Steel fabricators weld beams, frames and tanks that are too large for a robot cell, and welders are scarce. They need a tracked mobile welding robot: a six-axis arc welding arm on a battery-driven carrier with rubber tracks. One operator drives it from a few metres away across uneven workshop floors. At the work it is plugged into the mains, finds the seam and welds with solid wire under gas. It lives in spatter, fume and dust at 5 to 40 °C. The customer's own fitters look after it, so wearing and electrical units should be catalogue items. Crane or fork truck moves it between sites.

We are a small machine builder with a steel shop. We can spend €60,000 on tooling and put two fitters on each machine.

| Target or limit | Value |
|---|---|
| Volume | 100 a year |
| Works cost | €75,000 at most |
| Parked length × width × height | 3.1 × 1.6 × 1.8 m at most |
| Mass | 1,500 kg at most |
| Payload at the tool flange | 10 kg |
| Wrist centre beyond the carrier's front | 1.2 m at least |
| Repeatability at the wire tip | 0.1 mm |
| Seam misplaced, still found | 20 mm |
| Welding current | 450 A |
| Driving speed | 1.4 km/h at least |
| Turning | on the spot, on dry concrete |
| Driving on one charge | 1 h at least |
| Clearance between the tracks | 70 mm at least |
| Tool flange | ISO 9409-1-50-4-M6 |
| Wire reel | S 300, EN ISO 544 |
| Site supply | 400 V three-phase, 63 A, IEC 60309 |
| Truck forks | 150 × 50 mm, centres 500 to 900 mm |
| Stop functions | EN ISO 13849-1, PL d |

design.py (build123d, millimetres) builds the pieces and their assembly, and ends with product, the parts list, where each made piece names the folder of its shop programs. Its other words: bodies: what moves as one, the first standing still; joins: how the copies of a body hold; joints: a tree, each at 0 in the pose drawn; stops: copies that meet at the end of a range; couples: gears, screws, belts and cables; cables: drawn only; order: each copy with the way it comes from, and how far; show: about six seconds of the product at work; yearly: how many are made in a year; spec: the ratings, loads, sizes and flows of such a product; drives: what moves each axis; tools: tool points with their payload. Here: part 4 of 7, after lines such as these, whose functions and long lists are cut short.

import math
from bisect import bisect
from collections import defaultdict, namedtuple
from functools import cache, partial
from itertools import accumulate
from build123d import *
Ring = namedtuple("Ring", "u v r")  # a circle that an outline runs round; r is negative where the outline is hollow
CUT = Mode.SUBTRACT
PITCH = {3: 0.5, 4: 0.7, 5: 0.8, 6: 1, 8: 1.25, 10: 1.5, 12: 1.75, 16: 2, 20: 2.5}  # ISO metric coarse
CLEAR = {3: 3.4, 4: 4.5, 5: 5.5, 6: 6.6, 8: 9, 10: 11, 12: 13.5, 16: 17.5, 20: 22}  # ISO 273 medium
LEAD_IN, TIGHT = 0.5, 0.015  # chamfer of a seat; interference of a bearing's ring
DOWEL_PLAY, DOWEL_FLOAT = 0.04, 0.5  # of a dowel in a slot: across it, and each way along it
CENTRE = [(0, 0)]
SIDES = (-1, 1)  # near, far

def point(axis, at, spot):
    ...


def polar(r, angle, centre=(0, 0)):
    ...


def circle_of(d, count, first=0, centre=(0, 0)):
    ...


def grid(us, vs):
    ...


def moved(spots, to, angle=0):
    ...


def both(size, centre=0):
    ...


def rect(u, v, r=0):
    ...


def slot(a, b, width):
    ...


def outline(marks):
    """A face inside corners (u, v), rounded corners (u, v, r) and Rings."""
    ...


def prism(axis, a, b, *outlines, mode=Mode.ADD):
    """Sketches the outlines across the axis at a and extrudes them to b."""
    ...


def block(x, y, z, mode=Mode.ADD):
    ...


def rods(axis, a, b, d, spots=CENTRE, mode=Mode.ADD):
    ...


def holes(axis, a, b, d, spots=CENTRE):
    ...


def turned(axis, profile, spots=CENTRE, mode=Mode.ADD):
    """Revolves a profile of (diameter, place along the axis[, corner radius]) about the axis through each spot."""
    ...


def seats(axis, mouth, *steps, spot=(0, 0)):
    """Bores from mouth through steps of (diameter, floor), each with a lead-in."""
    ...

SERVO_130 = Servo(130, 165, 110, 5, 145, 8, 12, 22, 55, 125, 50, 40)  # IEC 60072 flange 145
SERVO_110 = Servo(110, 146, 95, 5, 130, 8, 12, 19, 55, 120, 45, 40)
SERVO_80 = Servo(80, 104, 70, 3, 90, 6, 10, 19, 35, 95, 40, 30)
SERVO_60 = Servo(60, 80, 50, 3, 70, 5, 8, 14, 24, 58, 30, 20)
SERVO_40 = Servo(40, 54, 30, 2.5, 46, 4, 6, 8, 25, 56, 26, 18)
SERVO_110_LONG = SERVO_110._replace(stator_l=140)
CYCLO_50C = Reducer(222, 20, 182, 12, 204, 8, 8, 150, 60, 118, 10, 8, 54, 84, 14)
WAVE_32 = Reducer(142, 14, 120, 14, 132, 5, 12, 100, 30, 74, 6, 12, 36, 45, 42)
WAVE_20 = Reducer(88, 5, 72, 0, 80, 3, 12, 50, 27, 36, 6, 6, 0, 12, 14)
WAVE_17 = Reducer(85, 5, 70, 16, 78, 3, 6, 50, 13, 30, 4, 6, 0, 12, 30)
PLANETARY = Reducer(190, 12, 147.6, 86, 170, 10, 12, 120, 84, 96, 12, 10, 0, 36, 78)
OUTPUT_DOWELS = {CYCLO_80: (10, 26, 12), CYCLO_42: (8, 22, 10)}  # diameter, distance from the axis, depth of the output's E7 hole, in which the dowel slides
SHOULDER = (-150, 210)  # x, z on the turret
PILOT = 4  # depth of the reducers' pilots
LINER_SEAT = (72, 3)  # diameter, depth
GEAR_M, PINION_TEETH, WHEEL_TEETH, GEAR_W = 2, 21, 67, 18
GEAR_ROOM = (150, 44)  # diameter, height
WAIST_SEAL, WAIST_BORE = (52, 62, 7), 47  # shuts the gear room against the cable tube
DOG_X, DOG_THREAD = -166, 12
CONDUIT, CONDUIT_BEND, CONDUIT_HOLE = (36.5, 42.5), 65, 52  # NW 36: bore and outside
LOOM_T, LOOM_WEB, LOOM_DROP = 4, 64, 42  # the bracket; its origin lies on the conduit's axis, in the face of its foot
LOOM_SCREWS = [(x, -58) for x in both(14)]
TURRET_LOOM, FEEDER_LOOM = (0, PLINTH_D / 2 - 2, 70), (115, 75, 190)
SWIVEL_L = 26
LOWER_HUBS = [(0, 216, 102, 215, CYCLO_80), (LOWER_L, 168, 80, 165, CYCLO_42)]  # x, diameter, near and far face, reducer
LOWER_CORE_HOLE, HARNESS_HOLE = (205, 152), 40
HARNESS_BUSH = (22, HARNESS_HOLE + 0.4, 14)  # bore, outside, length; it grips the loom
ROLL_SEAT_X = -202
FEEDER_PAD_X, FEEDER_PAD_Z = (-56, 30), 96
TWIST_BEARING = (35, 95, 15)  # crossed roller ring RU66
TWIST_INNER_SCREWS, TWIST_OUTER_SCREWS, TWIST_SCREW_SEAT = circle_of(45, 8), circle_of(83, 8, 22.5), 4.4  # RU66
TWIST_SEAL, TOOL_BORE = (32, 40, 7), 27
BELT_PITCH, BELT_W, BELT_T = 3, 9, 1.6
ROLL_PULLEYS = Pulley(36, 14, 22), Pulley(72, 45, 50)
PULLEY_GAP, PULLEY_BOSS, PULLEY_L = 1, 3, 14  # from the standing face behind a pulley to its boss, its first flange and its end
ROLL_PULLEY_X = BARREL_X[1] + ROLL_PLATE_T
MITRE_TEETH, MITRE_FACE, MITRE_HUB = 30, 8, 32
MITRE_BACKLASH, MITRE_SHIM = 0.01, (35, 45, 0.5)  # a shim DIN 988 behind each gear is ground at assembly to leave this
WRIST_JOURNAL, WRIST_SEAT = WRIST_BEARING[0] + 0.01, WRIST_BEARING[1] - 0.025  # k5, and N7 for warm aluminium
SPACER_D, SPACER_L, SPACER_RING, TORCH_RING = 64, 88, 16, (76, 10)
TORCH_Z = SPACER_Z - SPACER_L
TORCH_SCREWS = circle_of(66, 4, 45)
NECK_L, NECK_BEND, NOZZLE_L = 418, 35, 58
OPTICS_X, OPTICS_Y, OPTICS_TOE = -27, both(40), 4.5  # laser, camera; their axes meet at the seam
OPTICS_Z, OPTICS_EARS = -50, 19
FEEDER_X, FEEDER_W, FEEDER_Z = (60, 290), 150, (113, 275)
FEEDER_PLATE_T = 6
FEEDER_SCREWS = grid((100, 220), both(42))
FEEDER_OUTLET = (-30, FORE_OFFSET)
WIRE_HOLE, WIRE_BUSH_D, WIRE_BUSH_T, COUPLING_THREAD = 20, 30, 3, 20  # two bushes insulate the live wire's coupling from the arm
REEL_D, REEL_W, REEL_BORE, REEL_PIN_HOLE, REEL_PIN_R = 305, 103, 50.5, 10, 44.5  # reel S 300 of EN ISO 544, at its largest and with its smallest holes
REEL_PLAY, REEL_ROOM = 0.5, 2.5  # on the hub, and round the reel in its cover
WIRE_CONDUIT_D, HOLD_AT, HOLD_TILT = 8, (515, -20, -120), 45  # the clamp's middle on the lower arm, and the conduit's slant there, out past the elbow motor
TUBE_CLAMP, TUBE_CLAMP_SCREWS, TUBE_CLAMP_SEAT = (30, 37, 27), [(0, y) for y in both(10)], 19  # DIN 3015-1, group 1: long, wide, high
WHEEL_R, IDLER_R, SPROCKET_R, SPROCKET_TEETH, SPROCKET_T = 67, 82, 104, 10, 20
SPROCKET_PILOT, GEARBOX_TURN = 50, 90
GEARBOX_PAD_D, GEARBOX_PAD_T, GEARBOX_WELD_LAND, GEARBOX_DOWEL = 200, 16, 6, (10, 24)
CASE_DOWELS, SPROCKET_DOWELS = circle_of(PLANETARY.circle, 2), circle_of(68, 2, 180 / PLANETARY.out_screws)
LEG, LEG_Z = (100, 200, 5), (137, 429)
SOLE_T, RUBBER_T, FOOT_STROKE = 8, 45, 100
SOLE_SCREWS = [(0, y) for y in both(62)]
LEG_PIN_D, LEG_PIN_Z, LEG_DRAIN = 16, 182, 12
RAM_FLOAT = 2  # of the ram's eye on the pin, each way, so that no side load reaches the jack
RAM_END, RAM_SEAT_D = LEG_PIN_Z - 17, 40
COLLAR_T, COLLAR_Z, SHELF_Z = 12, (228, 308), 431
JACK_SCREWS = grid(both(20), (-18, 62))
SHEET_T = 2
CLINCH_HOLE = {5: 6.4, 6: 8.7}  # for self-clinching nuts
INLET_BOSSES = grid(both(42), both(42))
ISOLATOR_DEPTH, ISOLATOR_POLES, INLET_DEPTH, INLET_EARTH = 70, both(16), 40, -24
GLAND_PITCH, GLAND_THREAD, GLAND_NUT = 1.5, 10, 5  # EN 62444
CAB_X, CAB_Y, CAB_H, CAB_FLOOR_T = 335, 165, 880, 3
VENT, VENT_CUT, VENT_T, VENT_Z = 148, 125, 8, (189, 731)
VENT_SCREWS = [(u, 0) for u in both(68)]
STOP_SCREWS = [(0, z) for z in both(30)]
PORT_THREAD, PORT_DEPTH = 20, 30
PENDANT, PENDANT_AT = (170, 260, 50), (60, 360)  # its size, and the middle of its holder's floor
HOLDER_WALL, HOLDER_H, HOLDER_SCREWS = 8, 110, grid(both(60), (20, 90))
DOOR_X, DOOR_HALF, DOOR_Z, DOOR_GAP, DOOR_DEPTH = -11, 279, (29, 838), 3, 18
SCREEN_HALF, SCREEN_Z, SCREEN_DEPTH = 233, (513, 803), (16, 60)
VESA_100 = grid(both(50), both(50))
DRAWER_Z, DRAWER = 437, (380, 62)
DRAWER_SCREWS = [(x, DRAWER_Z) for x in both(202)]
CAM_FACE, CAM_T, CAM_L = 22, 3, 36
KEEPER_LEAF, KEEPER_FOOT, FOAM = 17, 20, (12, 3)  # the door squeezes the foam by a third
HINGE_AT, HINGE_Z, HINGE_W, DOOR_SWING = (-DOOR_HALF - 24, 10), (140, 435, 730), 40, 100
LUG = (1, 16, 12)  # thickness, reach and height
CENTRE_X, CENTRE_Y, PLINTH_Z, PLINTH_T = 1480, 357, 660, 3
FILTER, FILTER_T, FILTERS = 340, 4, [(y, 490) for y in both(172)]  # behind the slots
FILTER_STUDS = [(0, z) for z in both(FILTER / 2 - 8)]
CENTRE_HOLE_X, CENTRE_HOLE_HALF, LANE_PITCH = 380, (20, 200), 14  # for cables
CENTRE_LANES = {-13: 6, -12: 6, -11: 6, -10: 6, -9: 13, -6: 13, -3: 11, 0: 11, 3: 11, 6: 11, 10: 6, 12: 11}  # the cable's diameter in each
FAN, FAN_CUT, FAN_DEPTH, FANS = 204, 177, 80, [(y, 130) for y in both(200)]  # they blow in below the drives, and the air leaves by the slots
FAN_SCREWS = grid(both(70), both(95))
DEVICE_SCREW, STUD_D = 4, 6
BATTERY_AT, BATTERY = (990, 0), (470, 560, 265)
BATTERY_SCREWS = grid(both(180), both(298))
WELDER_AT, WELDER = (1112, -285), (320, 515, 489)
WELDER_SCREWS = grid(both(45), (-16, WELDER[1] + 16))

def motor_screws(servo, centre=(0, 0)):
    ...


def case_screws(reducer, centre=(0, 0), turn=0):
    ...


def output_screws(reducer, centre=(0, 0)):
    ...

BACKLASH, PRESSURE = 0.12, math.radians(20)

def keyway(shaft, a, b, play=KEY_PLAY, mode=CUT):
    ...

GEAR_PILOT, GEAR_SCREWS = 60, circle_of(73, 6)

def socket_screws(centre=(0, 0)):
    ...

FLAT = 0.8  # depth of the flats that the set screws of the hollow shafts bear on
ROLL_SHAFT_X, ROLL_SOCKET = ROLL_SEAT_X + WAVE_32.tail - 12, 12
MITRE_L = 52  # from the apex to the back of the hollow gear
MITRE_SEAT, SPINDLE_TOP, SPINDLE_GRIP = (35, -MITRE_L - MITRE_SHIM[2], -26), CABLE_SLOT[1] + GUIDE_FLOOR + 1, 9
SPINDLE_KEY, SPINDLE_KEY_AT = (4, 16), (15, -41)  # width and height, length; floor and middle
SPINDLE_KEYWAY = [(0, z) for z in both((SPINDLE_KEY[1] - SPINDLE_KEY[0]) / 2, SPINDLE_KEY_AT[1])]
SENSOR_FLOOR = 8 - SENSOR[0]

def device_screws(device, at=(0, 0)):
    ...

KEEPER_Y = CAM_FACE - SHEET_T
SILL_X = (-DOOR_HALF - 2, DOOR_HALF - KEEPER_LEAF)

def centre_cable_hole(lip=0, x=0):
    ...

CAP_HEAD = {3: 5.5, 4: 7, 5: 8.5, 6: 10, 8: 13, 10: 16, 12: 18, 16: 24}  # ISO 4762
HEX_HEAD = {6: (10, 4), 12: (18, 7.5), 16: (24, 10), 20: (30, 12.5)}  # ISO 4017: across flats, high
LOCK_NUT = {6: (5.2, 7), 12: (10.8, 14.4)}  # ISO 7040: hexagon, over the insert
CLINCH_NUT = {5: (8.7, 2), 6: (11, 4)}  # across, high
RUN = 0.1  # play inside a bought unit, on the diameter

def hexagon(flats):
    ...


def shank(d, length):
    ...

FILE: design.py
def make_thin_nut(d):
    with BuildPart() as nut:
        prism("z", 0, d / 2, hexagon(HEX_HEAD[d][0]))
        holes("z", 0, d / 2, d)
    return nut.part


def make_lock_nut(d):
    flats, (high, top) = HEX_HEAD[d][0], LOCK_NUT[d]
    with BuildPart() as nut:
        prism("z", 0, high, hexagon(flats))
        turned("z", [(0, high), (0.94 * flats, high), (0.8 * flats, top), (0, top)])
        holes("z", 0, top, d)
    return nut.part


def make_ring(bore, outside, length):
    """A washer, bush or clinch standoff."""
    with BuildPart() as ring:
        rods("z", 0, length, outside)
        holes("z", 0, length, bore)
    return ring.part


def make_clinch_nut(d):
    body, high = CLINCH_NUT[d]
    with BuildPart() as nut:
        turned("z", [(d, -0.9), (CLINCH_HOLE[d], -0.9), (CLINCH_HOLE[d], 0), (body, 0), (body, high), (d, high)])
    return nut.part


def make_stud(d, length):
    with BuildPart() as stud:
        turned("z", [(size, -z) for size, z in shank(d, length)] + [(0, 0)])
    return stud.part


def make_dowel(d, length):
    with BuildPart() as dowel:
        turned("z", [(0, 0), (0.8 * d, 0), (d, 0.1 * d), (d, length - 0.1 * d), (0.8 * d, length), (0, length)])
    return dowel.part


def make_inner_ring(bore, outside, width):
    return make_ring(bore, bore + 0.32 * (outside - bore), width)


def make_outer_ring(bore, outside, width):
    return make_ring(bore + 0.32 * (outside - bore) + 0.5, outside, width)


def make_shaft_seal(shaft, outside, width):
    """ISO 6194 lip seal, open toward z = 0; its lip and its rubber case are drawn into what they press on."""
    with BuildPart() as seal:
        turned("z", [(outside - 3, 0), (outside + 0.1, 0), (outside + 0.1, width), (shaft + 1, width), (shaft - 0.2, 2), (shaft + 2, 1), (shaft + 3, width - 2), (outside - 3, width - 2)])
    return seal.part


def make_spindle_key():
    with BuildPart() as key:
        prism("x", SPINDLE_KEY_AT[0], SPINDLE_KEY_AT[0] + SPINDLE_KEY[0], slot(*SPINDLE_KEYWAY, SPINDLE_KEY[0]))
    return key.part


def make_twist_inner_ring():
    bore, _, width = TWIST_BEARING
    with BuildPart() as ring:
        rods("z", 0, width, 59)
        rods("z", 4, width - 4, 68)  # the rollers
        holes("z", 0, width, bore)
        holes("z", 0, width, 4, TWIST_INNER_SCREWS)
    return ring.part


def make_twist_outer_ring():
    _, outside, width = TWIST_BEARING
    with BuildPart() as ring:
        rods("z", 0, width, slip(outside))
        holes("z", 0, width, 59 + RUN)
        holes("z", 4 - RUN / 2, width - 4 + RUN / 2, 68 + RUN)
        holes("z", 0, width, CLEAR[4], TWIST_OUTER_SCREWS)
        holes("z", 0, TWIST_SCREW_SEAT, 8, TWIST_OUTER_SCREWS)
    return ring.part


# ---------------------------------------------------------------- Motors and reducers


def slip(d):
    """A pilot that slides into a bore of this size; the large bores are milled, and need more play."""
    return d - (0.04 if d <= 100 else 0.14)


def servo_case(servo, a, b):
    """Square, with its corners cut back so that a key reaches the flange screws."""
    half, notch = servo.square / 2, servo.circle / math.sqrt(8) - 0.95 * servo.screw
    prism("z", a, b, rect(both(half), both(half)))
    prism("z", a, b, *(rect((u * notch, u * 2 * half), (v * notch, v * 2 * half), 0.9 * servo.screw) for u, v in grid(SIDES, SIDES)), mode=CUT)


def servo_plugs(servo):
    """The mouths of the power and the encoder socket."""
    rear = -servo.stator_l - servo.brake_l
    return (0, -servo.square / 2 - (0.15 * servo.square if servo.square > 80 else 1), rear + servo.brake_l / 2), (0, -servo.square / 2, rear - servo.encoder_l / 2)


def make_stator(servo):
    """z = 0 is the mounting face."""
    with BuildPart() as stator:
        servo_case(servo, -servo.stator_l, -servo.flange_t)
        prism("z", -servo.flange_t, 0, rect(both(servo.square / 2), both(servo.square / 2)))
        rods("z", -servo.stator_l, 0, servo.corners, mode=Mode.INTERSECT)
        turned("z", [(0, 0), (slip(servo.pilot), 0), (slip(servo.pilot), servo.pilot_h - LEAD_IN), (servo.pilot - 1, servo.pilot_h), (0, servo.pilot_h)])
        holes("z", -servo.flange_t, 0, CLEAR[servo.screw], motor_screws(servo))
        holes("z", -servo.stator_l, servo.pilot_h, servo.shaft + RUN)
        holes("z", 6 - servo.stator_l, -servo.flange_t, servo.square / 2 + 1)
    return stator.part

def make_rotor(servo):
    with BuildPart() as rotor:
        turned("z", [(0, -servo.stator_l - servo.brake_l - 6), (servo.shaft, -servo.stator_l - servo.brake_l - 6), (servo.shaft, servo.shaft_l - LEAD_IN), (servo.shaft - 1, servo.shaft_l), (0, servo.shaft_l)])
        rods("z", 6 + RUN - servo.stator_l, -servo.flange_t - RUN, servo.square / 2)
        keyway(servo.shaft, servo.pilot_h + 5, servo.shaft_l - 2, 0, Mode.ADD)
    return rotor.part


def make_brake(servo):
    ends, (_, y, z) = (-servo.stator_l - servo.brake_l, -servo.stator_l), servo_plugs(servo)[0]
    with BuildPart() as brake:
        servo_case(servo, *ends)
        rods("y", y, 0, 0.26 * servo.square, [(0, z)])
        holes("z", *ends, servo.shaft + RUN)
    return brake.part


def make_encoder(servo):
    front, (_, y, z) = -servo.stator_l - servo.brake_l, servo_plugs(servo)[1]
    with BuildPart() as encoder:
        turned("z", [(0, front - servo.encoder_l), (0.72 * servo.square, front - servo.encoder_l, servo.square / 20), (0.75 * servo.square, front), (0, front)])
        rods("y", y, 0, 0.17 * servo.square, [(0, z)])
        holes("z", front - 7, front, servo.shaft + 1)
    return encoder.part


def reducer_inside(r):
    """The case's nose and its end, the main bearing and its two faces, and the cam and its end."""
    nose, top = min(r.body, r.circle - 1.7 * r.screw - 2), r.face - PILOT - 2
    return nose, top, (r.output + nose) / 2, (20 if r is PLANETARY else 3) - r.back, top - 4, (r.input + r.out_circle) / 2 - r.out_screw, r.face - 14


def output_thread(r):
    return r.face, r.face - 2 * r.out_screw - 4


def make_reducer_case(r):
    nose, top, race, low, high, _, _ = reducer_inside(r)
    fit = WRIST_JOURNAL if r is WAVE_17 else slip(r.body)
    pilot = [(r.body - 1, -r.back), (fit, LEAD_IN - r.back), (fit, 0)] if r.back else []
    with BuildPart() as case:
        turned("z", [(r.input + RUN, -r.back), *pilot, (r.flange, 0), (r.flange, r.flange_t), (nose - 0.04, r.flange_t), (nose - 0.04, top - LEAD_IN), (nose - 1, top),
                     (r.output + RUN, top), (r.output + RUN, high), (race + RUN, high), (race + RUN, low), (r.input + RUN, low)])
        holes("z", 0, r.flange_t, CLEAR[r.screw], case_screws(r))
        if r is PLANETARY:
            seats("z", -r.back, (SERVO_110.pilot, SERVO_110.pilot_h + 1 - r.back))
            holes("z", -r.back, 17 - r.back, SERVO_110.screw, motor_screws(SERVO_110))
            holes("z", 0, r.flange_t, GEARBOX_DOWEL[0], CASE_DOWELS)
    return case.part


WAIST_TUBE, ROLL_TUBE = (WAIST_SEAL[0], WAIST_SEAL[0] - 2, -GEAR_ROOM[1] - WAIST_SEAL[2] - 1), (35, 33, ROLL_SEAT_X - ROLL_PULLEY_X - PULLEY_L)


def make_waist_liner():
    """Keeps the loom off the steel of the waist's tube. Its flange, at z = 0, is shut in between the base and the reducer."""
    (seat, deep), top, outside = LINER_SEAT, CYCLO_50C.face - WAIST_TUBE[2], WAIST_TUBE[1] - 0.4
    with BuildPart() as liner:
        turned("z", [(54, -18), (57, -18), (57, -deep), (seat - 0.6, -deep), (seat - 0.6, -0.2), (outside, -0.2), (outside, top), (WAIST_BORE + 0.6, top), (WAIST_BORE, top - 2), (WAIST_BORE, -6, 20)])
    return liner.part


def make_reducer_output(r, tube=None):
    """A hollow one carries a tube (outside, bore, end) that keeps the cables off the fast input."""
    _, _, race, low, high, cam, end = reducer_inside(r)
    with BuildPart() as output:
        turned("z", [(cam + RUN, low + RUN), (race, low + RUN), (race, high - RUN), (slip(r.output), high - RUN), (slip(r.output), r.face - LEAD_IN), (r.output - 1, r.face), (0, r.face), (0, end + RUN), (cam + RUN, end + RUN)])
        holes("z", *output_thread(r), r.out_screw, output_screws(r))
        if tube:
            rods("z", tube[2], end + RUN, tube[0])
        if r.bore:
            holes("z", tube[2] if tube else low, r.face, tube[1] if tube else r.bore)
        if r is PLANETARY:
            rods("z", r.face, r.face + SPROCKET_T, SPROCKET_PILOT)
            holes("z", r.face - GEARBOX_DOWEL[1] / 2, r.face, GEARBOX_DOWEL[0], SPROCKET_DOWELS)
        if r in OUTPUT_DOWELS:
            d, x, depth = OUTPUT_DOWELS[r]
            holes("z", r.face - depth, r.face, d + DOWEL_PLAY, [(x, 0)])
    return output.part


def make_reducer_input(r, servo=None):
    """With a servo, it has a keyed socket for that motor's shaft. The wrist's have a key, and the hollow roll input two flats."""
    _, _, _, low, _, cam, end = reducer_inside(r)
    with BuildPart() as shaft:
        turned("z", [(0, -r.tail), (r.input - 1, -r.tail), (r.input, LEAD_IN - r.tail), (r.input, low + RUN), (cam, low + RUN), (cam, end), (0, end)])
        if r is CYCLO_50C:
            rods("z", -r.tail - GEAR_W, -r.tail, GEAR_PILOT - 0.04)
            holes("z", -r.tail, 11 - r.tail, 5, GEAR_SCREWS)
        if r.bore:
            holes("z", -r.tail - GEAR_W, end, r.bore)
        if r in (WAVE_20, WAVE_17):
            keyway(r.input, 1 - r.tail, PULLEY_L - 1 - r.tail, 0, Mode.ADD)
        if r is WAVE_32:
            prism("z", 2 - r.tail, ROLL_SOCKET - 2 - r.tail, *(rect((side * (r.input / 2 - FLAT), side * r.input), both(15)) for side in SIDES), mode=CUT)
        if servo:
            seats("z", -r.tail, (servo.shaft, servo.shaft_l - r.tail - 7))
            keyway(servo.shaft, -r.tail, servo.shaft_l - r.tail - 7)
    return shaft.part


PULLEY_SCREW_Z = PULLEY_BOSS + 1 + BELT_W / 2


def pulley_r(pulley):
    """Over the teeth, 0.38 under the pitch line."""
    return pulley.teeth * BELT_PITCH / 2 / math.pi - 0.38


def make_pulley(pulley):
    r, a, b = pulley_r(pulley), PULLEY_BOSS + 1, PULLEY_L - 1
    with BuildPart() as wheel:
        rods("z", a, b, 2 * r)
        holes("z", a, b, 1.9, circle_of(2 * r - 0.5, pulley.teeth))
        rods("z", PULLEY_GAP, PULLEY_BOSS, pulley.boss)
        for z in (PULLEY_BOSS, b):
            rods("z", z, z + 1, 2 * r + 3.6)
        seats("z", PULLEY_GAP, (pulley.bore, PULLEY_L))
        holes("y", 0, r, 3, [(0, PULLEY_SCREW_Z)])
        if pulley is not ROLL_PULLEYS[1]:
            keyway(pulley.bore, 0, PULLEY_L)
    return wheel.part


def make_belt(small, large, centre):
    """Round the large pulley at the origin and the small one at centre; its teeth are left off."""
    with BuildPart() as belt:
        for out, mode in ((BELT_T, Mode.ADD), (0, CUT)):
            prism("z", *both(BELT_W / 2 - 0.25, PULLEY_SCREW_Z), [Ring(0, 0, pulley_r(large) + out), Ring(*centre, pulley_r(small) + out)], mode=mode)
    return belt.part


def mitre_flank(h):
    """The ray from the apex through a tooth's flank, a spherical involute, so high over the pitch cone at the heel."""
    pitch = math.pi / 4
    base, cone = math.asin(math.sin(pitch) * math.cos(PRESSURE)), pitch + math.atan(h * math.sqrt(2) / GEAR_M / MITRE_TEETH)
    roll = lambda a: math.acos(min(math.cos(a) / math.cos(base), 1)) / math.sin(base) - math.acos(min(math.tan(base) / math.tan(a), 1))
    half = (math.pi * GEAR_M - MITRE_BACKLASH) / (2 * GEAR_M * MITRE_TEETH) + roll(pitch) - roll(cone)
    return Vector(math.sin(cone) * math.cos(half), math.sin(cone) * math.sin(half), math.cos(cone))


def mitre_tooth(distance):
    """A tooth's outline, square to the pitch cone at this distance from the apex."""
    slant, rays = Vector(1, 0, 1).normalized(), [mitre_flank(h) for h in (-3, -2.1, -1.6, -1, 0, 1, GEAR_M - 0.1)]
    one, other = ([Vector(ray.X, side * ray.Y, ray.Z) * distance / ray.dot(slant) for ray in rays] for side in SIDES)
    lines = [Edge.make_line(*ends) for ends in (one[:2], (one[-1], other[-1]), other[1::-1], (other[0], one[0]))]
    return Wire([lines[0], Edge.make_spline(one[1:]), lines[1], Edge.make_spline(other[:0:-1]), *lines[2:]])


def mitre_teeth():
    """Straight bevel teeth of 45 degrees on their cone, whose apex is the origin; the first lies on +x."""
    cone = GEAR_M * MITRE_TEETH / math.sqrt(2)
    toe = 1 - MITRE_FACE / cone
    ends = [mitre_tooth(cone * k) for k in (1, toe)]
    d, z = (2 * (cone - 1.2 * GEAR_M) / math.sqrt(2), (cone + 1.2 * GEAR_M) / math.sqrt(2))
    turned("z", [(0, z * toe), (d * toe, z * toe), (d, z), (d - 2 * (MITRE_HUB - z), MITRE_HUB), (0, MITRE_HUB)])
    add([Rot(0, 0, k * 360 / MITRE_TEETH) * Solid.make_loft(ends, ruled=True) for k in range(MITRE_TEETH)])


MITRE_WEB, MITRE_SCREW_Z, MITRE_BOSS = 26, 42, 50  # seat of the cross gear's screws; set screw and hub of the hollow gear


def make_cross_mitre():
    """Centred on the twist reducer's output, and screwed to it over a shim."""
    with BuildPart() as gear:
        mitre_teeth()
        rods("z", MITRE_HUB, MITRE_HUB + 3, WAVE_17.output + 6)
        seats("z", MITRE_HUB + 3, (WAVE_17.output, MITRE_HUB - MITRE_SHIM[2]))
        holes("z", 0, MITRE_WEB, 40)
        holes("z", 0, MITRE_HUB, CLEAR[WAVE_17.out_screw], output_screws(WAVE_17))
    return gear.part


def make_hollow_mitre():
    bore, end = MITRE_SEAT[0], MITRE_L
    with BuildPart() as gear:
        mitre_teeth()
        rods("z", MITRE_HUB, end, MITRE_BOSS)
        seats("z", end, (bore, 0))
        block((0, SPINDLE_KEY_AT[0] + SPINDLE_KEY[0] + 0.2), both(SPINDLE_KEY[0] / 2), (0, end), CUT)
        holes("y", 0, MITRE_BOSS, 4, [(0, MITRE_SCREW_Z)])
    return gear.part


JACK_PAD, JACK_RAM, JACK_MOTOR = 12, 30, (0, 52)
JACK_ROOM = (228, 228 + FOOT_STROKE + 15)


def make_jack_body():
    """Hangs inside the leg, with its motor beside the screw."""
    with BuildPart() as body:
        prism("z", SHELF_Z - JACK_PAD - 40, SHELF_Z, rect(both(31), (-31, 84), 8))
        rods("z", JACK_ROOM[0] - 14, SHELF_Z, 48)
        turned("z", [(0, 270), (52, 270, 5), (52, SHELF_Z), (0, SHELF_Z)], [JACK_MOTOR])
        holes("z", *JACK_ROOM, 40 + RUN)
        holes("z", 0, JACK_ROOM[0], JACK_RAM + RUN)
        holes("z", SHELF_Z - 16, SHELF_Z, 8, JACK_SCREWS)
    return body.part


def make_jack_ram():
    with BuildPart() as ram:
        rods("z", RAM_END, JACK_ROOM[1], JACK_RAM)
        rods("z", JACK_ROOM[0] + FOOT_STROKE, JACK_ROOM[1], 40)
        prism("y", *both(JACK_RAM), slot(*((x, LEG_PIN_Z) for x in both(RAM_FLOAT)), LEG_PIN_D + RUN), mode=CUT)
    return ram.part


def make_foot_pad():
    with BuildPart() as pad:
        prism("z", -RUBBER_T, 0, rect(both(LEG[0] / 2), both(LEG[1] / 2), 4))
        holes("z", -16, 0, 10, SOLE_SCREWS)
        holes("z", -RUBBER_T, 0, LEG_DRAIN)
    return pad.part


def make_stop_dog():
    with BuildPart() as dog:
        turned("z", shank(DOG_THREAD, 12) + [(22, 0), (22, 24, 3), (0, 24)])
    return dog.part


# ---------------------------------------------------------------- Welding equipment

NECK_Z = TORCH_Z - TORCH_RING[1] - NECK_L
TORCH_STEPS = (TORCH_Z - TORCH_RING[1], -282, -356, -394, -433)  # ends of the ring, collision mount, body, nut and cone
NOZZLE_WAY = Vector(0, 0, -1).rotate(Axis.Y, -NECK_BEND)


def make_torch_ring():
    with BuildPart() as ring:
        rods("z", TORCH_STEPS[0], TORCH_Z, TORCH_RING[0])
        holes("z", TORCH_STEPS[0], TORCH_Z, CLEAR[5], TORCH_SCREWS)
        holes("z", TORCH_STEPS[0], TORCH_Z, TOOL_BORE)
    return ring.part


def make_collision_mount():
    with BuildPart() as mount:
        turned("z", [(0, TORCH_STEPS[1]), (70, TORCH_STEPS[1], 3), (70, TORCH_STEPS[0]), (0, TORCH_STEPS[0])])
        holes("z", *TORCH_STEPS[:2], 17, circle_of(71, 4, 45))
        holes("z", TORCH_STEPS[1] + 12, TORCH_STEPS[0] - 10, 20, circle_of(84, 4))
    return mount.part


def make_torch_body():
    top, end = TORCH_STEPS[1:3]
    with BuildPart() as body:
        turned("z", [(0, end), (52, end), (54, top - 40), (58, top - 38), (58, top - 28), (56, top - 27), (58, top - 26), (58, top - 16), (52, top - 15), (52, top - 11), (64, top - 8), (66, top), (0, top)])
        holes("z", end, top, 10, TORCH_SCREWS)  # flutes for the screws
        add(Pos(-36, 0, top - 33) * Rot(90, 0, 0) * Solid.make_torus(9, 1.5))  # pull of the neck's latch
    return body.part


def make_torch_nut():
    with BuildPart() as nut:
        turned("z", [(0, TORCH_STEPS[3]), (44, TORCH_STEPS[3], 2), (49, TORCH_STEPS[2]), (0, TORCH_STEPS[2])])
    return nut.part


def make_torch_neck():
    knee = Vector(0, 0, NECK_Z)
    with BuildPart() as neck:
        turned("z", [(0, NECK_Z), (14, NECK_Z), (14, TORCH_STEPS[4]), (25, TORCH_STEPS[4], 2), (31, TORCH_STEPS[4] + 16), (31, TORCH_STEPS[3]), (0, TORCH_STEPS[3])])
        with Locations(knee):
            Sphere(7.2)
        with Locations(Plane(knee + NOZZLE_WAY * 6, z_dir=NOZZLE_WAY)):
            Cylinder(6.8, 12)
    return neck.part


def make_torch_nozzle():
    """z runs along the wire."""
    with BuildPart() as nozzle:
        turned("z", [(0, 12), (20, 12, 2), (20, NOZZLE_L - 16), (17, NOZZLE_L), (13, NOZZLE_L), (15, 26), (6, 26), (5, NOZZLE_L - 1), (0, NOZZLE_L - 1)])
    return nozzle.part


def make_optic(lens):
    """Camera or scanning laser, on its foot."""
    foot = SENSOR_FLOOR + 3
    with BuildPart() as optic:
        prism("x", SENSOR_FLOOR, foot, rect(both(OPTICS_EARS + 4), both(14, OPTICS_Z), 2))
        prism("z", *both(18, OPTICS_Z), rect((foot, OPTICS_X + 14), both(14), 2))
        rods("z", -94, OPTICS_Z, lens, [(OPTICS_X, 0)])
        holes("x", SENSOR_FLOOR, foot, CLEAR[3], [(y, OPTICS_Z) for y in both(OPTICS_EARS)])
    return optic.part


FEEDER_SOLE = FEEDER_PAD_Z + FEEDER_PLATE_T


def make_feeder():
    (front, rear), half, (low, top) = FEEDER_X, FEEDER_W / 2, FEEDER_Z
    with BuildPart() as feeder:
        prism("x", front, rear, [(-half, low, 2), (half, low, 2), (half, top - 10), (half - 10, top), (10 - half, top), (-half, top - 10)])
        block((front + 4, rear - 46), both(half - 10), (FEEDER_SOLE, low))
        for x in (front + 22, rear - 60):
            prism("y", 10 - half, 34 - half, rect(both(17, x), (top - 2, top + 9), 3))  # hinges of the lid
        latch = (front + 116, low + 44)
        rods("y", -half - 2, -half, 24, [latch])
        holes("y", -half - 2, 4 - half, 18, [latch])
        prism("y", -half - 2, 4 - half, rect(both(2, latch[0]), both(7, latch[1]), 1))  # its wing
        block((front, rear), (-half, 1 - half), (top - 15, top - 14), CUT)  # seams of the lid
        for x in (front + 5, rear - 6):
            block((x, x + 1), (-half, 1 - half), (low, top - 14), CUT)
        turned("x", [(0, front), (46, front), (46, front + 3), (30, front + 3), (30, front + 12), (0, front + 12)], [FEEDER_OUTLET], CUT)
        turned("x", [(4, rear), (16, rear), (14, rear + 12), (4, rear + 12)], [FEEDER_OUTLET])  # wire inlet
        rods("y", 8 - half, 10 - half, 5, [(front + 34 + 12 * k, low - 5.5) for k in range(12)])  # rivets of the foot
        rods("y", -half, 10 - half, 10, [(front + 14, low - 5.5)])  # control socket
        holes("y", half - 12, half, 6, moved(LOOM_SCREWS, FEEDER_LOOM[::2]))
        holes("z", FEEDER_SOLE, FEEDER_SOLE + 12, 6, FEEDER_SCREWS)
    return feeder.part


def make_wire_coupling():
    with BuildPart() as coupling:
        turned("z", [(6, -COUPLING_THREAD), *shank(12, COUPLING_THREAD)[1:], (20, 0), (20, 22), (15, 34), (9, 34), (9, 20), (3, 20), (3, 4 - COUPLING_THREAD)])
    return coupling.part


def make_conduit_clamp():
    """Origin in its sole. The screws draw its two halves onto the conduit; they are drawn as one."""
    long, wide, high = TUBE_CLAMP
    with BuildPart() as clamp:
        prism("z", 0, high, rect(both(long / 2), both(wide / 2), 3))
        holes("x", *both(long / 2), WIRE_CONDUIT_D, [(0, high / 2)])
        holes("z", 0, high, CLEAR[6], TUBE_CLAMP_SCREWS)
        holes("z", TUBE_CLAMP_SEAT, high, CAP_HEAD[6] + 1, TUBE_CLAMP_SCREWS)
    return clamp.part


def conduit_way(start, end):
    """The corners of a loop that leaves both of its ends along y."""
    top = max(start[1], end[1]) + CONDUIT_BEND + 10
    return [start, (start[0], top, start[2]), (end[0], top, end[2]), end]


SHOULDER_CONDUIT = conduit_way((TURRET_LOOM[0], TURRET_LOOM[1] - 20, TURRET_LOOM[2]), (SHOULDER[0], LOWER_HUBS[0][3] + SWIVEL_L - 8, SHOULDER[1]))
ELBOW_CONDUIT = conduit_way((0, LOWER_HUBS[1][3] + SWIVEL_L - 8, 0), (FEEDER_LOOM[0], FEEDER_LOOM[1] + LOOM_WEB - 12, FEEDER_LOOM[2]))


def make_conduit(corners):
    """Its corrugations are left off."""
    with BuildPart() as conduit:
        with BuildLine() as line:
            FilletPolyline(*corners, radius=CONDUIT_BEND)
        with BuildSketch(Plane(corners[0], z_dir=(0, 1, 0))) as wall:
            Circle(CONDUIT[1] / 2)
            Circle(CONDUIT[0] / 2, mode=CUT)
        sweep(wall.sketch, line.line)
    return conduit.part


def make_conduit_bush(bore, t, length):
    """Buttoned into sheet from z = 0 to t, and tight in its hole."""
    hole = CONDUIT_HOLE + 0.4
    with BuildPart() as bush:
        turned("z", [(bore + 6, -2), (hole + 1, -2), (hole + 3, 0), (hole, 0), (hole, t), (hole + 8, t), (hole + 8, t + 2), (hole - 2, length), (bore, length), (bore, 4)])
    return bush.part


def make_core_plug():
    with BuildPart() as plug:
        turned("z", [(0, 0), (HARNESS_HOLE - 1, 0), (HARNESS_BUSH[1], 2), (HARNESS_BUSH[1], HARNESS_BUSH[2]), (0, HARNESS_BUSH[2])])
    return plug.part


def make_reel_hub():
    """For a reel S 300, EN ISO 544, which it brakes by its pin. Spindle, drum and nut are drawn as one."""
    drum, seat = REEL_BORE - REEL_PLAY, 13
    nut = seat + REEL_W + 2 * REEL_PLAY
    with BuildPart() as hub:
        turned("z", [(0, 0), (100, 0), (100, 8), (80, seat), (drum, seat), (drum, nut), (100, nut), (100, 126, 3), (0, 126)])
        rods("z", 8, seat + 12, REEL_PIN_HOLE - 2 * REEL_PLAY, [(REEL_PIN_R, 0)])
        holes("z", 0, 22, 12)
    return hub.part


WELDER_EAVES, WELDER_BEZEL = WELDER[2] - 44, 44


def make_welder_case():
    """Origin on its sole, in the middle of its front."""
    half, deep = WELDER[0] / 2 - 2, WELDER[1]
    with BuildPart() as case:
        block(both(half), (WELDER_BEZEL, deep), (0, WELDER_EAVES))
        block(both(half - 14), (12, WELDER_BEZEL), (0, WELDER_EAVES + 18))
        prism("z", 0, 4, rect(both(65), (-28, deep + 28), 8))
        holes("z", 0, 4, CLEAR[6], WELDER_SCREWS)
        prism("z", 40, 272, *(rect(both(4, 30 + 16 * k), (0, 12)) for k in range(-2, 4)))  # bars of the air inlet
        for x, z in ((-100, 232), (128, 124)):
            turned("y", [(24, 0), (38, 0), (38, 12), (24, 12)], [(x, z)])  # control and work sockets
        rods("y", -52, 12, 20, [(-84, 160)])  # gas coupling
        rods("x", -half - 2, half + 2, 10, grid((70, deep - 16), (30, 276)))
    return case.part


def make_welder_cover():
    half, deep, top = WELDER[0] / 2, WELDER[1], WELDER[2]
    with BuildPart() as cover:
        prism("y", WELDER_BEZEL, deep, [(-half, WELDER_EAVES), (half, WELDER_EAVES), (half, top - 26), (half - 40, top), (40 - half, top), (-half, top - 26)])
        prism("y", 0, WELDER_BEZEL, [(-half, 4), (half, 4), (half, top - 26), (half - 40, top), (40 - half, top), (-half, top - 26)])
        prism("x", -half, half, [(-1, top - 24), (24, top + 1), (-1, top + 1)], mode=CUT)
        block(both(half - 16), (12, WELDER_BEZEL), (0, WELDER_EAVES + 18), CUT)
        prism("y", 0, 12, [(-18, 30), (88, 30), (88, 286), (146, 328), (132, top - 29), (-138, top - 29), (-118, 326), (-18, 286)], mode=CUT)
        prism("y", 0, 12, [(-124, 30), (-52, 30), (-52, 258), (-124, 270)], [(100, 30), (150, 30), (150, 270), (100, 258)], mode=CUT)
        holes("x", -half, 2 - half, 10, [(y, WELDER_EAVES + 9) for y in (90, 290, deep - 16)])
    return cover.part


def make_welder_panel():
    with BuildPart() as panel:
        prism("y", 6, 12, [(-10, 300), (80, 300), (130, 334), (120, WELDER[2] - 40), (-124, WELDER[2] - 40), (-106, 334)])
        rods("y", 2, 6, 26, [(x, 410) for x in (-24, 16)])
    return panel.part


def make_welder_socket():
    with BuildPart() as socket:
        turned("y", [(30, -6), (52, -6), (52, 12), (30, 12)], [(-88, 110)])
    return socket.part


def make_welder_eye():
    with BuildPart() as eye:
        rods("z", 0, 8, 22)
        add(Pos(0, 0, 26) * Rot(0, 90, 0) * Solid.make_torus(17, 4))
    return eye.part


# ---------------------------------------------------------------- Fittings and electrical units


def make_lifting_eye():
    with BuildPart() as eye:
        turned("z", shank(20, 30) + [(32, 0), (32, 48, 4), (20, 54), (0, 54)])
        path = Plane.XZ * outline(slot((0, 72), (0, 84), 46)).outer_wire()
        with BuildSketch(Plane(path @ 0, z_dir=path % 0)) as wire:
            Circle(4)
        sweep(wire.sketch, path)
    return eye.part


def make_vent():
    """z runs out of the wall."""
    with BuildPart() as vent:
        prism("z", 0, VENT_T, rect(both(VENT / 2), both(VENT / 2), 4))
        prism("z", -18, 0, rect(both(VENT_CUT / 2 - 0.5), both(VENT_CUT / 2 - 0.5), 3))
        prism("x", *both(VENT / 2 - 2), *([(v - 2, VENT_T), (v - 5, 1.5), (v + 1, 1.5), (v + 4, VENT_T)] for v in range(-63, 64, 14)), mode=CUT)
        rods("z", 0, VENT_T - 1, 9, VENT_SCREWS)
        holes("z", 0, VENT_T - 2, 4, VENT_SCREWS)
    return vent.part


def make_filter_fan():
    """z runs out of the wall. The impeller is drawn as one with its housing and the mat is left off, simplified."""
    half = FAN_CUT / 2 - 0.5
    with BuildPart() as fan:
        prism("z", 0, VENT_T, rect(both(FAN / 2), both(FAN / 2), 4))
        prism("z", -FAN_DEPTH, 0, rect(both(half), both(half), 3))
        holes("z", -FAN_DEPTH, 0, FAN_CUT - 17)
        prism("x", *both(half - 6), *([(v - 6, VENT_T), (v - 1, 0), (v + 7, 0), (v + 2, VENT_T)] for v in range(-72, 73, 12)), mode=CUT)
        rods("z", -FAN_DEPTH, 40 - FAN_DEPTH, 60)
        add([Pos(0, 0, 20 - FAN_DEPTH) * Rot(0, 0, 72 * k) * Rot(35, 0, 0) * Solid.make_box(half - 29, 30, 2, Plane((24, -15, -1))) for k in range(5)])
        holes("z", 0, VENT_T - 2, 4, FAN_SCREWS)
    return fan.part


def make_stop_box():
    """z runs out of the wall."""
    with BuildPart() as box:
        prism("z", 0, 16, rect(both(42), both(42), 5))
        rods("z", -44, 0, 22)
        holes("z", 0, 8, 4, STOP_SCREWS)
    return box.part


def make_stop_button():
    with BuildPart() as button:
        turned("z", [(0, 16), (30, 16), (30, 26), (20, 26), (20, 38), (40, 38), (40, 48, 7), (0, 48)])
        prism("z", 48, 68, rect(both(1.5), both(10), 1))  # key that releases it
    return button.part


LIGHT_D, LIGHT_FOOT, LIGHT_BASE, LIGHT_LENS = 40, 50, 48, 37


def make_light_foot():
    with BuildPart() as foot:
        turned("z", shank(12, 14) + [(38, 0), (36, 34, 14), (16, 36), (16, LIGHT_FOOT - 4), (LIGHT_D, LIGHT_FOOT - 4), (LIGHT_D, LIGHT_FOOT), (0, LIGHT_FOOT)])
    return foot.part


def make_light_tier(high):
    with BuildPart() as tier:
        turned("z", [(0, 0), (LIGHT_D - 1, 0), (LIGHT_D, 0.5), (LIGHT_D, high - 0.5), (LIGHT_D - 1, high), (0, high)])
    return tier.part


def make_antenna():
    with BuildPart() as antenna:
        turned("z", shank(12, 14) + [(24, 0), (24, 24, 2), (16, 24), (16, 50, 3), (0, 50)])
    return antenna.part


SCREEN = (SCREEN_HALF - 2, 140, 12)


def make_screen():
    with BuildPart() as screen:
        block(both(SCREEN[0]), both(SCREEN[1]), (0, SCREEN[2]))
        block(both(SCREEN[0] - 9), both(SCREEN[1] - 9), (SCREEN[2] - 1, SCREEN[2]), CUT)
        holes("z", 0, 8, 4, VESA_100)
    return screen.part


def make_screen_glass():
    with BuildPart() as glass:
        block(both(SCREEN[0] - 10.5), both(SCREEN[1] - 10.5), (SCREEN[2] - 1, SCREEN[2]))
    return glass.part


DRAWER_STANDOFF, DRAWER_LATCH, LATCH_RIM = 8, rect(both(55), both(18, DRAWER_Z - 4), 3), rect(both(59), both(21, DRAWER_Z - 4), 3)


def make_keyboard_drawer():
    """y = 0 is the door's outer face. Case and tray are drawn shut, as one."""
    half, high = DRAWER[0] / 2 - 1.5, DRAWER[1] / 2 - 1.5
    with BuildPart() as drawer:
        block(both(half), (0, 120), both(high, DRAWER_Z))
        prism("y", 0, 4, DRAWER_LATCH, mode=CUT)
        prism("y", 4, 6, LATCH_RIM, mode=CUT)
        block(both(half + 22), (DRAWER_STANDOFF, DRAWER_STANDOFF + 2), both(high, DRAWER_Z))
        holes("y", 0, 20, CLEAR[4], DRAWER_SCREWS)
    return drawer.part


def make_drawer_latch():
    with BuildPart() as latch:
        prism("y", -4, 4, DRAWER_LATCH)
        prism("y", 4, 6, LATCH_RIM)
        prism("y", -4, 3, rect(both(38), both(8, DRAWER_Z - 4), 3), mode=CUT)
    return latch.part


LOCK_BARREL, LOCK_CORE, LOCK_SQUARE, LOCK_END = CAM_FACE - 0.3, 12, 8, 0.2 - CAM_FACE - CAM_T


def make_door_lock():
    """z runs out of the door. The quarter recess in the barrel's end stops the core."""
    with BuildPart() as lock:
        prism("z", 0, 4, rect(both(17), both(55), 3))
        turned("z", shank(20, LOCK_BARREL) + [(0, 0)])
        holes("z", -LOCK_BARREL, 4, LOCK_CORE + RUN)
        holes("z", 1 - RUN, 4, 16 + RUN)
        prism("z", -LOCK_BARREL, 3 - LOCK_BARREL, [(-2, -2), (7.8, -2), (7.8, 7.8, 7.7), (-2, 7.8)], mode=CUT)
    return lock.part


def make_lock_core():
    with BuildPart() as core:
        rods("z", 1, 4, 16)
        rods("z", -CAM_FACE, 1, LOCK_CORE)
        block((0, 7.2), both(2), (-LOCK_BARREL, 2.5 - LOCK_BARREL))
        block(both(LOCK_SQUARE / 2), both(LOCK_SQUARE / 2), (LOCK_END, -CAM_FACE))
        block(both(1), both(4), (-6, 4), CUT)  # key slot
        holes("z", LOCK_END, LOCK_END + 13, 6)
    return core.part


def make_lock_cam():
    """Its ramp draws the door onto the foam as it turns in behind the keeper."""
    back, half = -CAM_FACE - CAM_T, LOCK_SQUARE / 2 + RUN / 2
    with BuildPart() as cam:
        prism("z", back, -CAM_FACE, [Ring(0, 0, 10), (CAM_L, -10, 3), (CAM_L, 10, 3)])
        prism("x", 12, CAM_L, [(-10, -CAM_FACE - 1.6), (-3, -CAM_FACE), (-10, -CAM_FACE)], mode=CUT)
        block(both(half), both(half), (back, -CAM_FACE), CUT)
    return cam.part

def make_door_foam():
    """One gasket round the top, the lock side and the bottom."""
    (wide, thick), (low, high) = FOAM, DOOR_Z
    with BuildPart() as foam:
        block((SILL_X[0], DOOR_HALF), (KEEPER_Y - thick, KEEPER_Y), (low, high))
        block((SILL_X[0], DOOR_HALF - wide), (0, KEEPER_Y), (low + wide, high - wide), CUT)
    return foam.part


def make_door_lip():
    """Stuck behind the frame on the hinge side."""
    t, root, edge = SHEET_T, HINGE_AT[0] + 16.5, DOOR_GAP - DOOR_HALF
    with BuildPart() as lip:
        prism("z", DOOR_Z[0] + 7.5, DOOR_Z[1] - 7.5, [(root, t), (edge, t), (edge + 8, t - 0.3), (edge + 8, t + 1.2), (root, t + 2)])
    return lip.part


def make_earth_lug():
    t, reach, high = LUG
    with BuildPart() as lug:
        prism("z", 0, t, [Ring(0, 0, 7), Ring(0, -reach, 4.5)])
        turned("z", [(6.2, t), (9, t), (9, high), (6.2, high)], [(0, -reach)])
        holes("z", 0, t, CLEAR[6])
    return lug.part


def make_grommet(hole, t):
    """In sheet from z = 0 to t."""
    with BuildPart() as grommet:
        turned("z", [(hole - 7, -2), (hole + 1, -2), (hole + 3, 0), (hole, 0), (hole, t), (hole + 3, t), (hole + 1, t + 2), (hole - 7, t + 2)])
    return grommet.part


HINGE_SOLE, HINGE_EYE, HINGE_PIN, HINGE_BOW = SHEET_T - HINGE_AT[1], 10, 5, (76, 84)
HINGE_NECK, HINGE_STOP = DOOR_SWING + 10, DOOR_SWING - 12.2  # the stop meets the edge of the base when the door is open


def make_hinge_base():
    """Origin on the pin. Welded behind the frame."""
    half, top = HINGE_W / 2 + RUN, HINGE_SOLE + 2.5
    with BuildPart() as base:
        block(both(16), (HINGE_SOLE, top), both(half + 12))
        for side in SIDES:
            prism("z", side * half, side * (half + 12), [(-6, top), (6, top), Ring(0, 0, HINGE_EYE / 2)])
        rods("z", *both(half), HINGE_PIN)
    return base.part


def make_hinge_arm():
    """A goose neck, which swings the door out round the frame's edge."""
    z, (inside, outside) = both(HINGE_W / 2), HINGE_BOW
    with BuildPart() as arm:
        prism("z", *z, [(0, 0), (0, HINGE_SOLE), (outside, HINGE_SOLE), (outside, outside), (0, outside), polar(outside, HINGE_NECK)])
        rods("z", *z, outside, mode=Mode.INTERSECT)
        holes("z", *z, inside)
        prism("z", *z, slot((0, 0), polar(inside / 2 + 1.5, HINGE_NECK), 4))
        prism("z", *z, slot((0, 0), polar(17, HINGE_STOP), 4))
        block((inside / 2, 66), (HINGE_SOLE, HINGE_SOLE + 3), z)
        rods("z", *z, HINGE_EYE)
        holes("z", *z, HINGE_PIN + RUN)
    return arm.part


def make_device(device, fins=False):
    """z runs out of the panel."""
    w, h, d = device
    with BuildPart() as unit:
        prism("z", 0, 2, rect(both(w / 2), both(h / 2 + 16), 3))
        block(both(w / 2), both(h / 2), (2, d - 12))
        block(both(w / 2), (30 - h / 2, h / 2), (d - 12, d))
        block(both(w / 2 - 5), (4 - h / 2, 24 - h / 2), (d - 12, d - 2))
        holes("z", 0, 2, CLEAR[DEVICE_SCREW], device_screws(device))
        if fins:
            prism("y", *both(h / 2), *(rect((w / 2 - 16, w / 2), both(3, 12 * k)) for k in range(1, int(d / 18))), mode=CUT)
    return unit.part


BATTERY_POLES = [(BATTERY[0] / 2 - 50, y) for y in both(60)]


def make_battery():
    long, wide, high = BATTERY
    with BuildPart() as battery:
        prism("z", 0, high, rect(both(long / 2), both(wide / 2), 6))
        prism("z", 0, 4, rect(both(200), both(wide / 2 + 30), 8))
        rods("z", high, high + 10, 22, BATTERY_POLES)
        holes("z", 0, 4, CLEAR[6], BATTERY_SCREWS)
    return battery.part


def make_arm_socket():
    """z runs out of the plate. Its inserts for motors, welding current, gas and signals are left off."""
    with BuildPart() as socket:
        prism("z", 0, 4, rect(both(26), both(36), 4))
        prism("z", -24, 26, rect(both(21.5), both(21.5), 4))
        block(both(3), (21.5, 23.5), (4, 26))  # key
        holes("z", 0, 4, CLEAR[4], socket_screws())
    return socket.part


def make_mains_inlet():
    """IEC 60309, five poles."""
    with BuildPart() as inlet:
        prism("z", 0, 10, rect(both(52), both(52), 6))
        turned("z", [(0, -INLET_DEPTH), (74, -INLET_DEPTH), (74, 60), (66, 60), (66, 10), (0, 10)])
        rods("z", 10, 50, 8, circle_of(36, 5, 90))
        holes("z", 0, 8, 5, INLET_BOSSES)
    return inlet.part


def make_isolator():
    """z runs out of the wall. Drawn switched on, with its handle as one with it, simplified."""
    with BuildPart() as switch:
        prism("z", 0, 10, rect(both(52), both(52), 6))
        turned("z", [(0, -ISOLATOR_DEPTH), (74, -ISOLATOR_DEPTH), (74, 24, 4), (0, 24)])
        prism("z", 24, 46, slot((0, -28), (0, 28), 16))
        holes("x", -8, 8, 8, [(20, 36)])  # for a padlock
        holes("z", 0, 8, 5, INLET_BOSSES)
    return switch.part


def make_gland(gland):
    """Tightened onto its cable; body, seal and cap are drawn as one."""
    size, flats, length, cable, _ = gland
    with BuildPart() as body:
        turned("z", shank(size, GLAND_THREAD) + [(flats - 2, 0), (flats - 2, length, 4), (0, length)])
        prism("z", 0, 5, hexagon(flats))
        prism("z", 10, length - 6, hexagon(flats))
        holes("z", -GLAND_THREAD, length, cable)
    return body.part


def make_gland_nut(gland):
    with BuildPart() as nut:
        prism("z", 0, GLAND_NUT, hexagon(gland.flats))
        holes("z", 0, GLAND_NUT, gland.size)
    return nut.part


def make_reset_button():
    with BuildPart() as button:
        turned("z", shank(16, 24) + [(22, 0), (21, 2), (15, 2), (15, 3.5), (0, 3.5)])
    return button.part


def make_mode_switch():
    """z runs out of the wall. Its key is drawn as one with it, simplified."""
    with BuildPart() as switch:
        turned("z", shank(PORT_THREAD, PORT_DEPTH) + [(29, 0), (28, 8, 2), (18, 8), (18, 12), (0, 12)])
        prism("z", 12, 32, rect(both(1.5), both(10), 1))
    return switch.part


def make_safety_socket():
    """z runs out of the wall."""
    with BuildPart() as socket:
        turned("z", shank(PORT_THREAD, PORT_DEPTH) + [(29, 0), (29, 4), (23, 4), (23, 18), (18, 18), (18, 6), (0, 6)])
        block(both(1), (7.5, 10), (6, 18))  # key
    return socket.part


def make_pendant_holder():
    """z runs out of the wall, and y up from the floor of its pocket."""
    half, deep = PENDANT[0] / 2 + 1, HOLDER_WALL + PENDANT[2] + 1
    with BuildPart() as holder:
        prism("z", 0, deep + 3, rect(both(half + 3), (-3, HOLDER_H), 3))
        block(both(half), (0, HOLDER_H), (HOLDER_WALL, deep), CUT)
        prism("z", deep, deep + 3, rect(both(half - 25), (30, 2 * HOLDER_H), 10), mode=CUT)
        holes("z", 0, HOLDER_WALL - 2, 4, HOLDER_SCREWS)
    return holder.part


def make_pendant():
    """As it stands in its holder, with its screen and its stop button outward."""
    wide, high, thick = PENDANT
    with BuildPart() as pendant:
        prism("z", 0, thick, rect(both(wide / 2), (0, high), 15))
        block(both(wide / 2 - 18), (40, high - 60), (thick - 1, thick), CUT)
        turned("z", [(0, thick), (18, thick), (18, thick + 8), (30, thick + 8), (30, thick + 18, 5), (0, thick + 18)], [(wide / 2 - 30, high - 30)])
        prism("x", wide / 2, wide / 2 + 5, rect((high - 130, high - 50), both(10, thick / 2), 5))  # enabling switch
    return pendant.part


def make_filter():
    """Frame and mat are drawn as one, simplified."""
    with BuildPart() as mat:
        prism("z", 0, FILTER_T, rect(both(FILTER / 2), both(FILTER / 2), 3))
        block(both(FILTER / 2 - 4), both(FILTER / 2 - 15), (0, 2), CUT)
        block(both(FILTER / 2 - 4), both(FILTER / 2 - 17), (FILTER_T, 14))
        holes("z", 0, FILTER_T, CLEAR[6], FILTER_STUDS)
    return mat.part


def make_cable_entry():
    """Shuts the cable hole of the drive cabinet's floor and the plinth, and grips each cable; its halves are drawn as one."""
    low, high = -PLINTH_T, CAB_FLOOR_T
    with BuildPart() as entry:
        for a, b, lip in ((low - 1.5, low, 2), (low, high, 0), (high, high + 5, 6)):
            prism("z", a, b, centre_cable_hole(lip))
        for lane, d in CENTRE_LANES.items():
            holes("z", low - 2, high + 5, d, [(CENTRE_HOLE_X, LANE_PITCH * lane)])
    return entry.part


# ---------------------------------------------------------------- Pieces

RED, DARK, BLACK = "#c8121c paint", "#303133 paint", "#1b1b1c paint"
DARK_PLASTIC, ZINC, BLACKENED = "#2a2a2c plastic", "zinc steel", "blackened steel"
S235, DC01, C45, DUCTILE = "mild steel S235", "steel DC01", "steel C45", "ductile iron"
ALLOY, SHEET_ALLOY, CAST_ALLOY, NYLON, ACETAL, ACRYLIC = "aluminium 6061-T6", "aluminium 5052-H32", "aluminium A356", "PA12", "acetal (POM)", "acrylic"

MADE = [
    (S235, RED, ["Hull side", "Hull floor", "Front plate", "Deck", "Arm pad", "Fork tube", "Beam plate", "Beam spacer", "Beam tie", "Tension block", "Eye boss", "Eye post", "Cover post", "Cover nut",
                 "Gearbox pad", "Hatch", "Rear shelf", "Leg", "Sole", "Ram seat", "Leg collar", "Jack shelf", "Roll motor plate", "Conduit bracket"]),
    (S235, DARK, ["Rocker plate", "Yoke plate", "Roller plate", "Thrust block", "Hub", "Feeder bracket", "Reel bracket", "Window frame", "Loom bracket", "Wire arm"]),
    (S235, ZINC, ["Connector plate", "Wrist motor plate"]),
    (DC01, RED, ["Front skirt", "Near rear skirt", "Far rear skirt", "Near deck cover", "Far deck cover", "Cover rib", "Short cover rib", "Hood", "Rear box", "Rear box side", "Mud plate",
                 "Terminal box", "Terminal box end", "Plinth", "Cabinet shell", "Control shell", "Cabinet floor",
                 "Plain roof", "Control roof", "Door frame", "Door keeper", "Door sill", "Plain door", "Screen door", "Screen pocket", "Pocket cheek"]),
    (DC01, DARK, ["Nose corner", "Near nose cap", "Far nose cap", "Bumper", "Bumper end", "Bumper gusset", "Drive cabinet", "Drive cabinet floor", "Drive cabinet roof", "Drive cabinet back"]),
    (DC01, ZINC, ["Power panel", "Control panel", "Drive rack", "Rack gusset"]),
    (C45, BLACKENED, ["Axle", "Pivot sleeve", "Sprocket", "Leg pin", "Waist pinion", "Waist wheel", "Roll shaft", "Twist spindle"]),
    (C45, ZINC, ["Tool flange"]),
    (DUCTILE, DARK, ["Base", "Road wheel", "Idler wheel"]),
    (DUCTILE, RED, ["Turret"]),
    (CAST_ALLOY, RED, ["Lower arm", "Elbow housing", "Forearm tube", "Wrist fork"]),
    (CAST_ALLOY, DARK, ["Wrist body"]),
    (ALLOY, RED, ["Roll flange"]),
    (ALLOY, DARK, ["Wrist cap", "Bearing cap", "Torch spacer", "Sensor housing", "Reel standoff"]),
    (SHEET_ALLOY, RED, ["Shoulder cover", "Elbow cover", "Motor lid"]),
    (SHEET_ALLOY, DARK, ["Junction cover", "Sensor bracket", "Sensor lid"]),
    (NYLON, RED, ["Roll cover", "Near prong cover", "Far prong cover"]),
    (NYLON, DARK, ["Cable guide"]),
    (NYLON, "white plastic", ["Roll guard", "Waist liner"]),
    (ACETAL, DARK_PLASTIC, ["Leg bush", "Wire bush"]),
    (ACRYLIC, "clear", ["Reel cover back", "Reel cover rim", "Sensor window"]),
]
PIECES = {name: {"folder": name.lower().replace(" ", "_"), "material": material, "finish": finish} for material, finish, names in MADE for name in names}


def thread(size, mouth, end, spots=CENTRE, male=False, axis="z", pitch=0):
    return [{"male": male, "d": size, "pitch": pitch or PITCH[size], "from": tuple(point(axis, mouth, s)), "to": tuple(point(axis, end, s))} for s in spots]


def buy(name, bought, grams, finish=DARK_PLASTIC, material="steel", threads=None):
    PIECES[name] = {"bought": bought, "grams": grams, "finish": finish, "material": material, **({"threads": threads} if threads else {})}


SERVOS = {  # catalogue name, size, grams
    "Waist": ("AC servo motor 110 mm, 1.5 kW, 4.8 N m, 3000 rpm, 4500 at most, with 24 V brake and absolute encoder rated for PL d", SERVO_110, 7000),
    "Shoulder": ("AC servo motor 130 mm, 3 kW, 9.5 N m, 3000 rpm, 4500 at most, with 24 V brake and absolute encoder rated for PL d", SERVO_130, 11000),
    "Elbow": ("AC servo motor 80 mm, 1 kW, 3.2 N m, 3000 rpm, 5000 at most, with 24 V brake and absolute encoder rated for PL d", SERVO_80, 3900),
    "Roll": ("AC servo motor 60 mm, 200 W, 0.64 N m, 3000 rpm, 6000 at most, with 24 V brake and absolute encoder rated for PL d", SERVO_60, 1400),
    "Wrist": ("AC servo motor 40 mm, 100 W, 0.32 N m, 3000 rpm, 6000 at most, with 24 V brake and absolute encoder rated for PL d", SERVO_40, 680),
    "Track": ("DC servo motor 110 mm, 48 V, 2 kW, 6.4 N m, 3000 rpm, with 24 V brake and encoder", SERVO_110_LONG, 8600),
}
for name, (bought, servo, grams) in SERVOS.items():
    for part, share, finish in (("stator", 0.55, DARK), ("rotor", 0.22, "steel"), ("brake", 0.17, DARK), ("encoder", 0.06, DARK_PLASTIC)):
        buy(f"{name} {part}", bought, round(share * grams), finish)
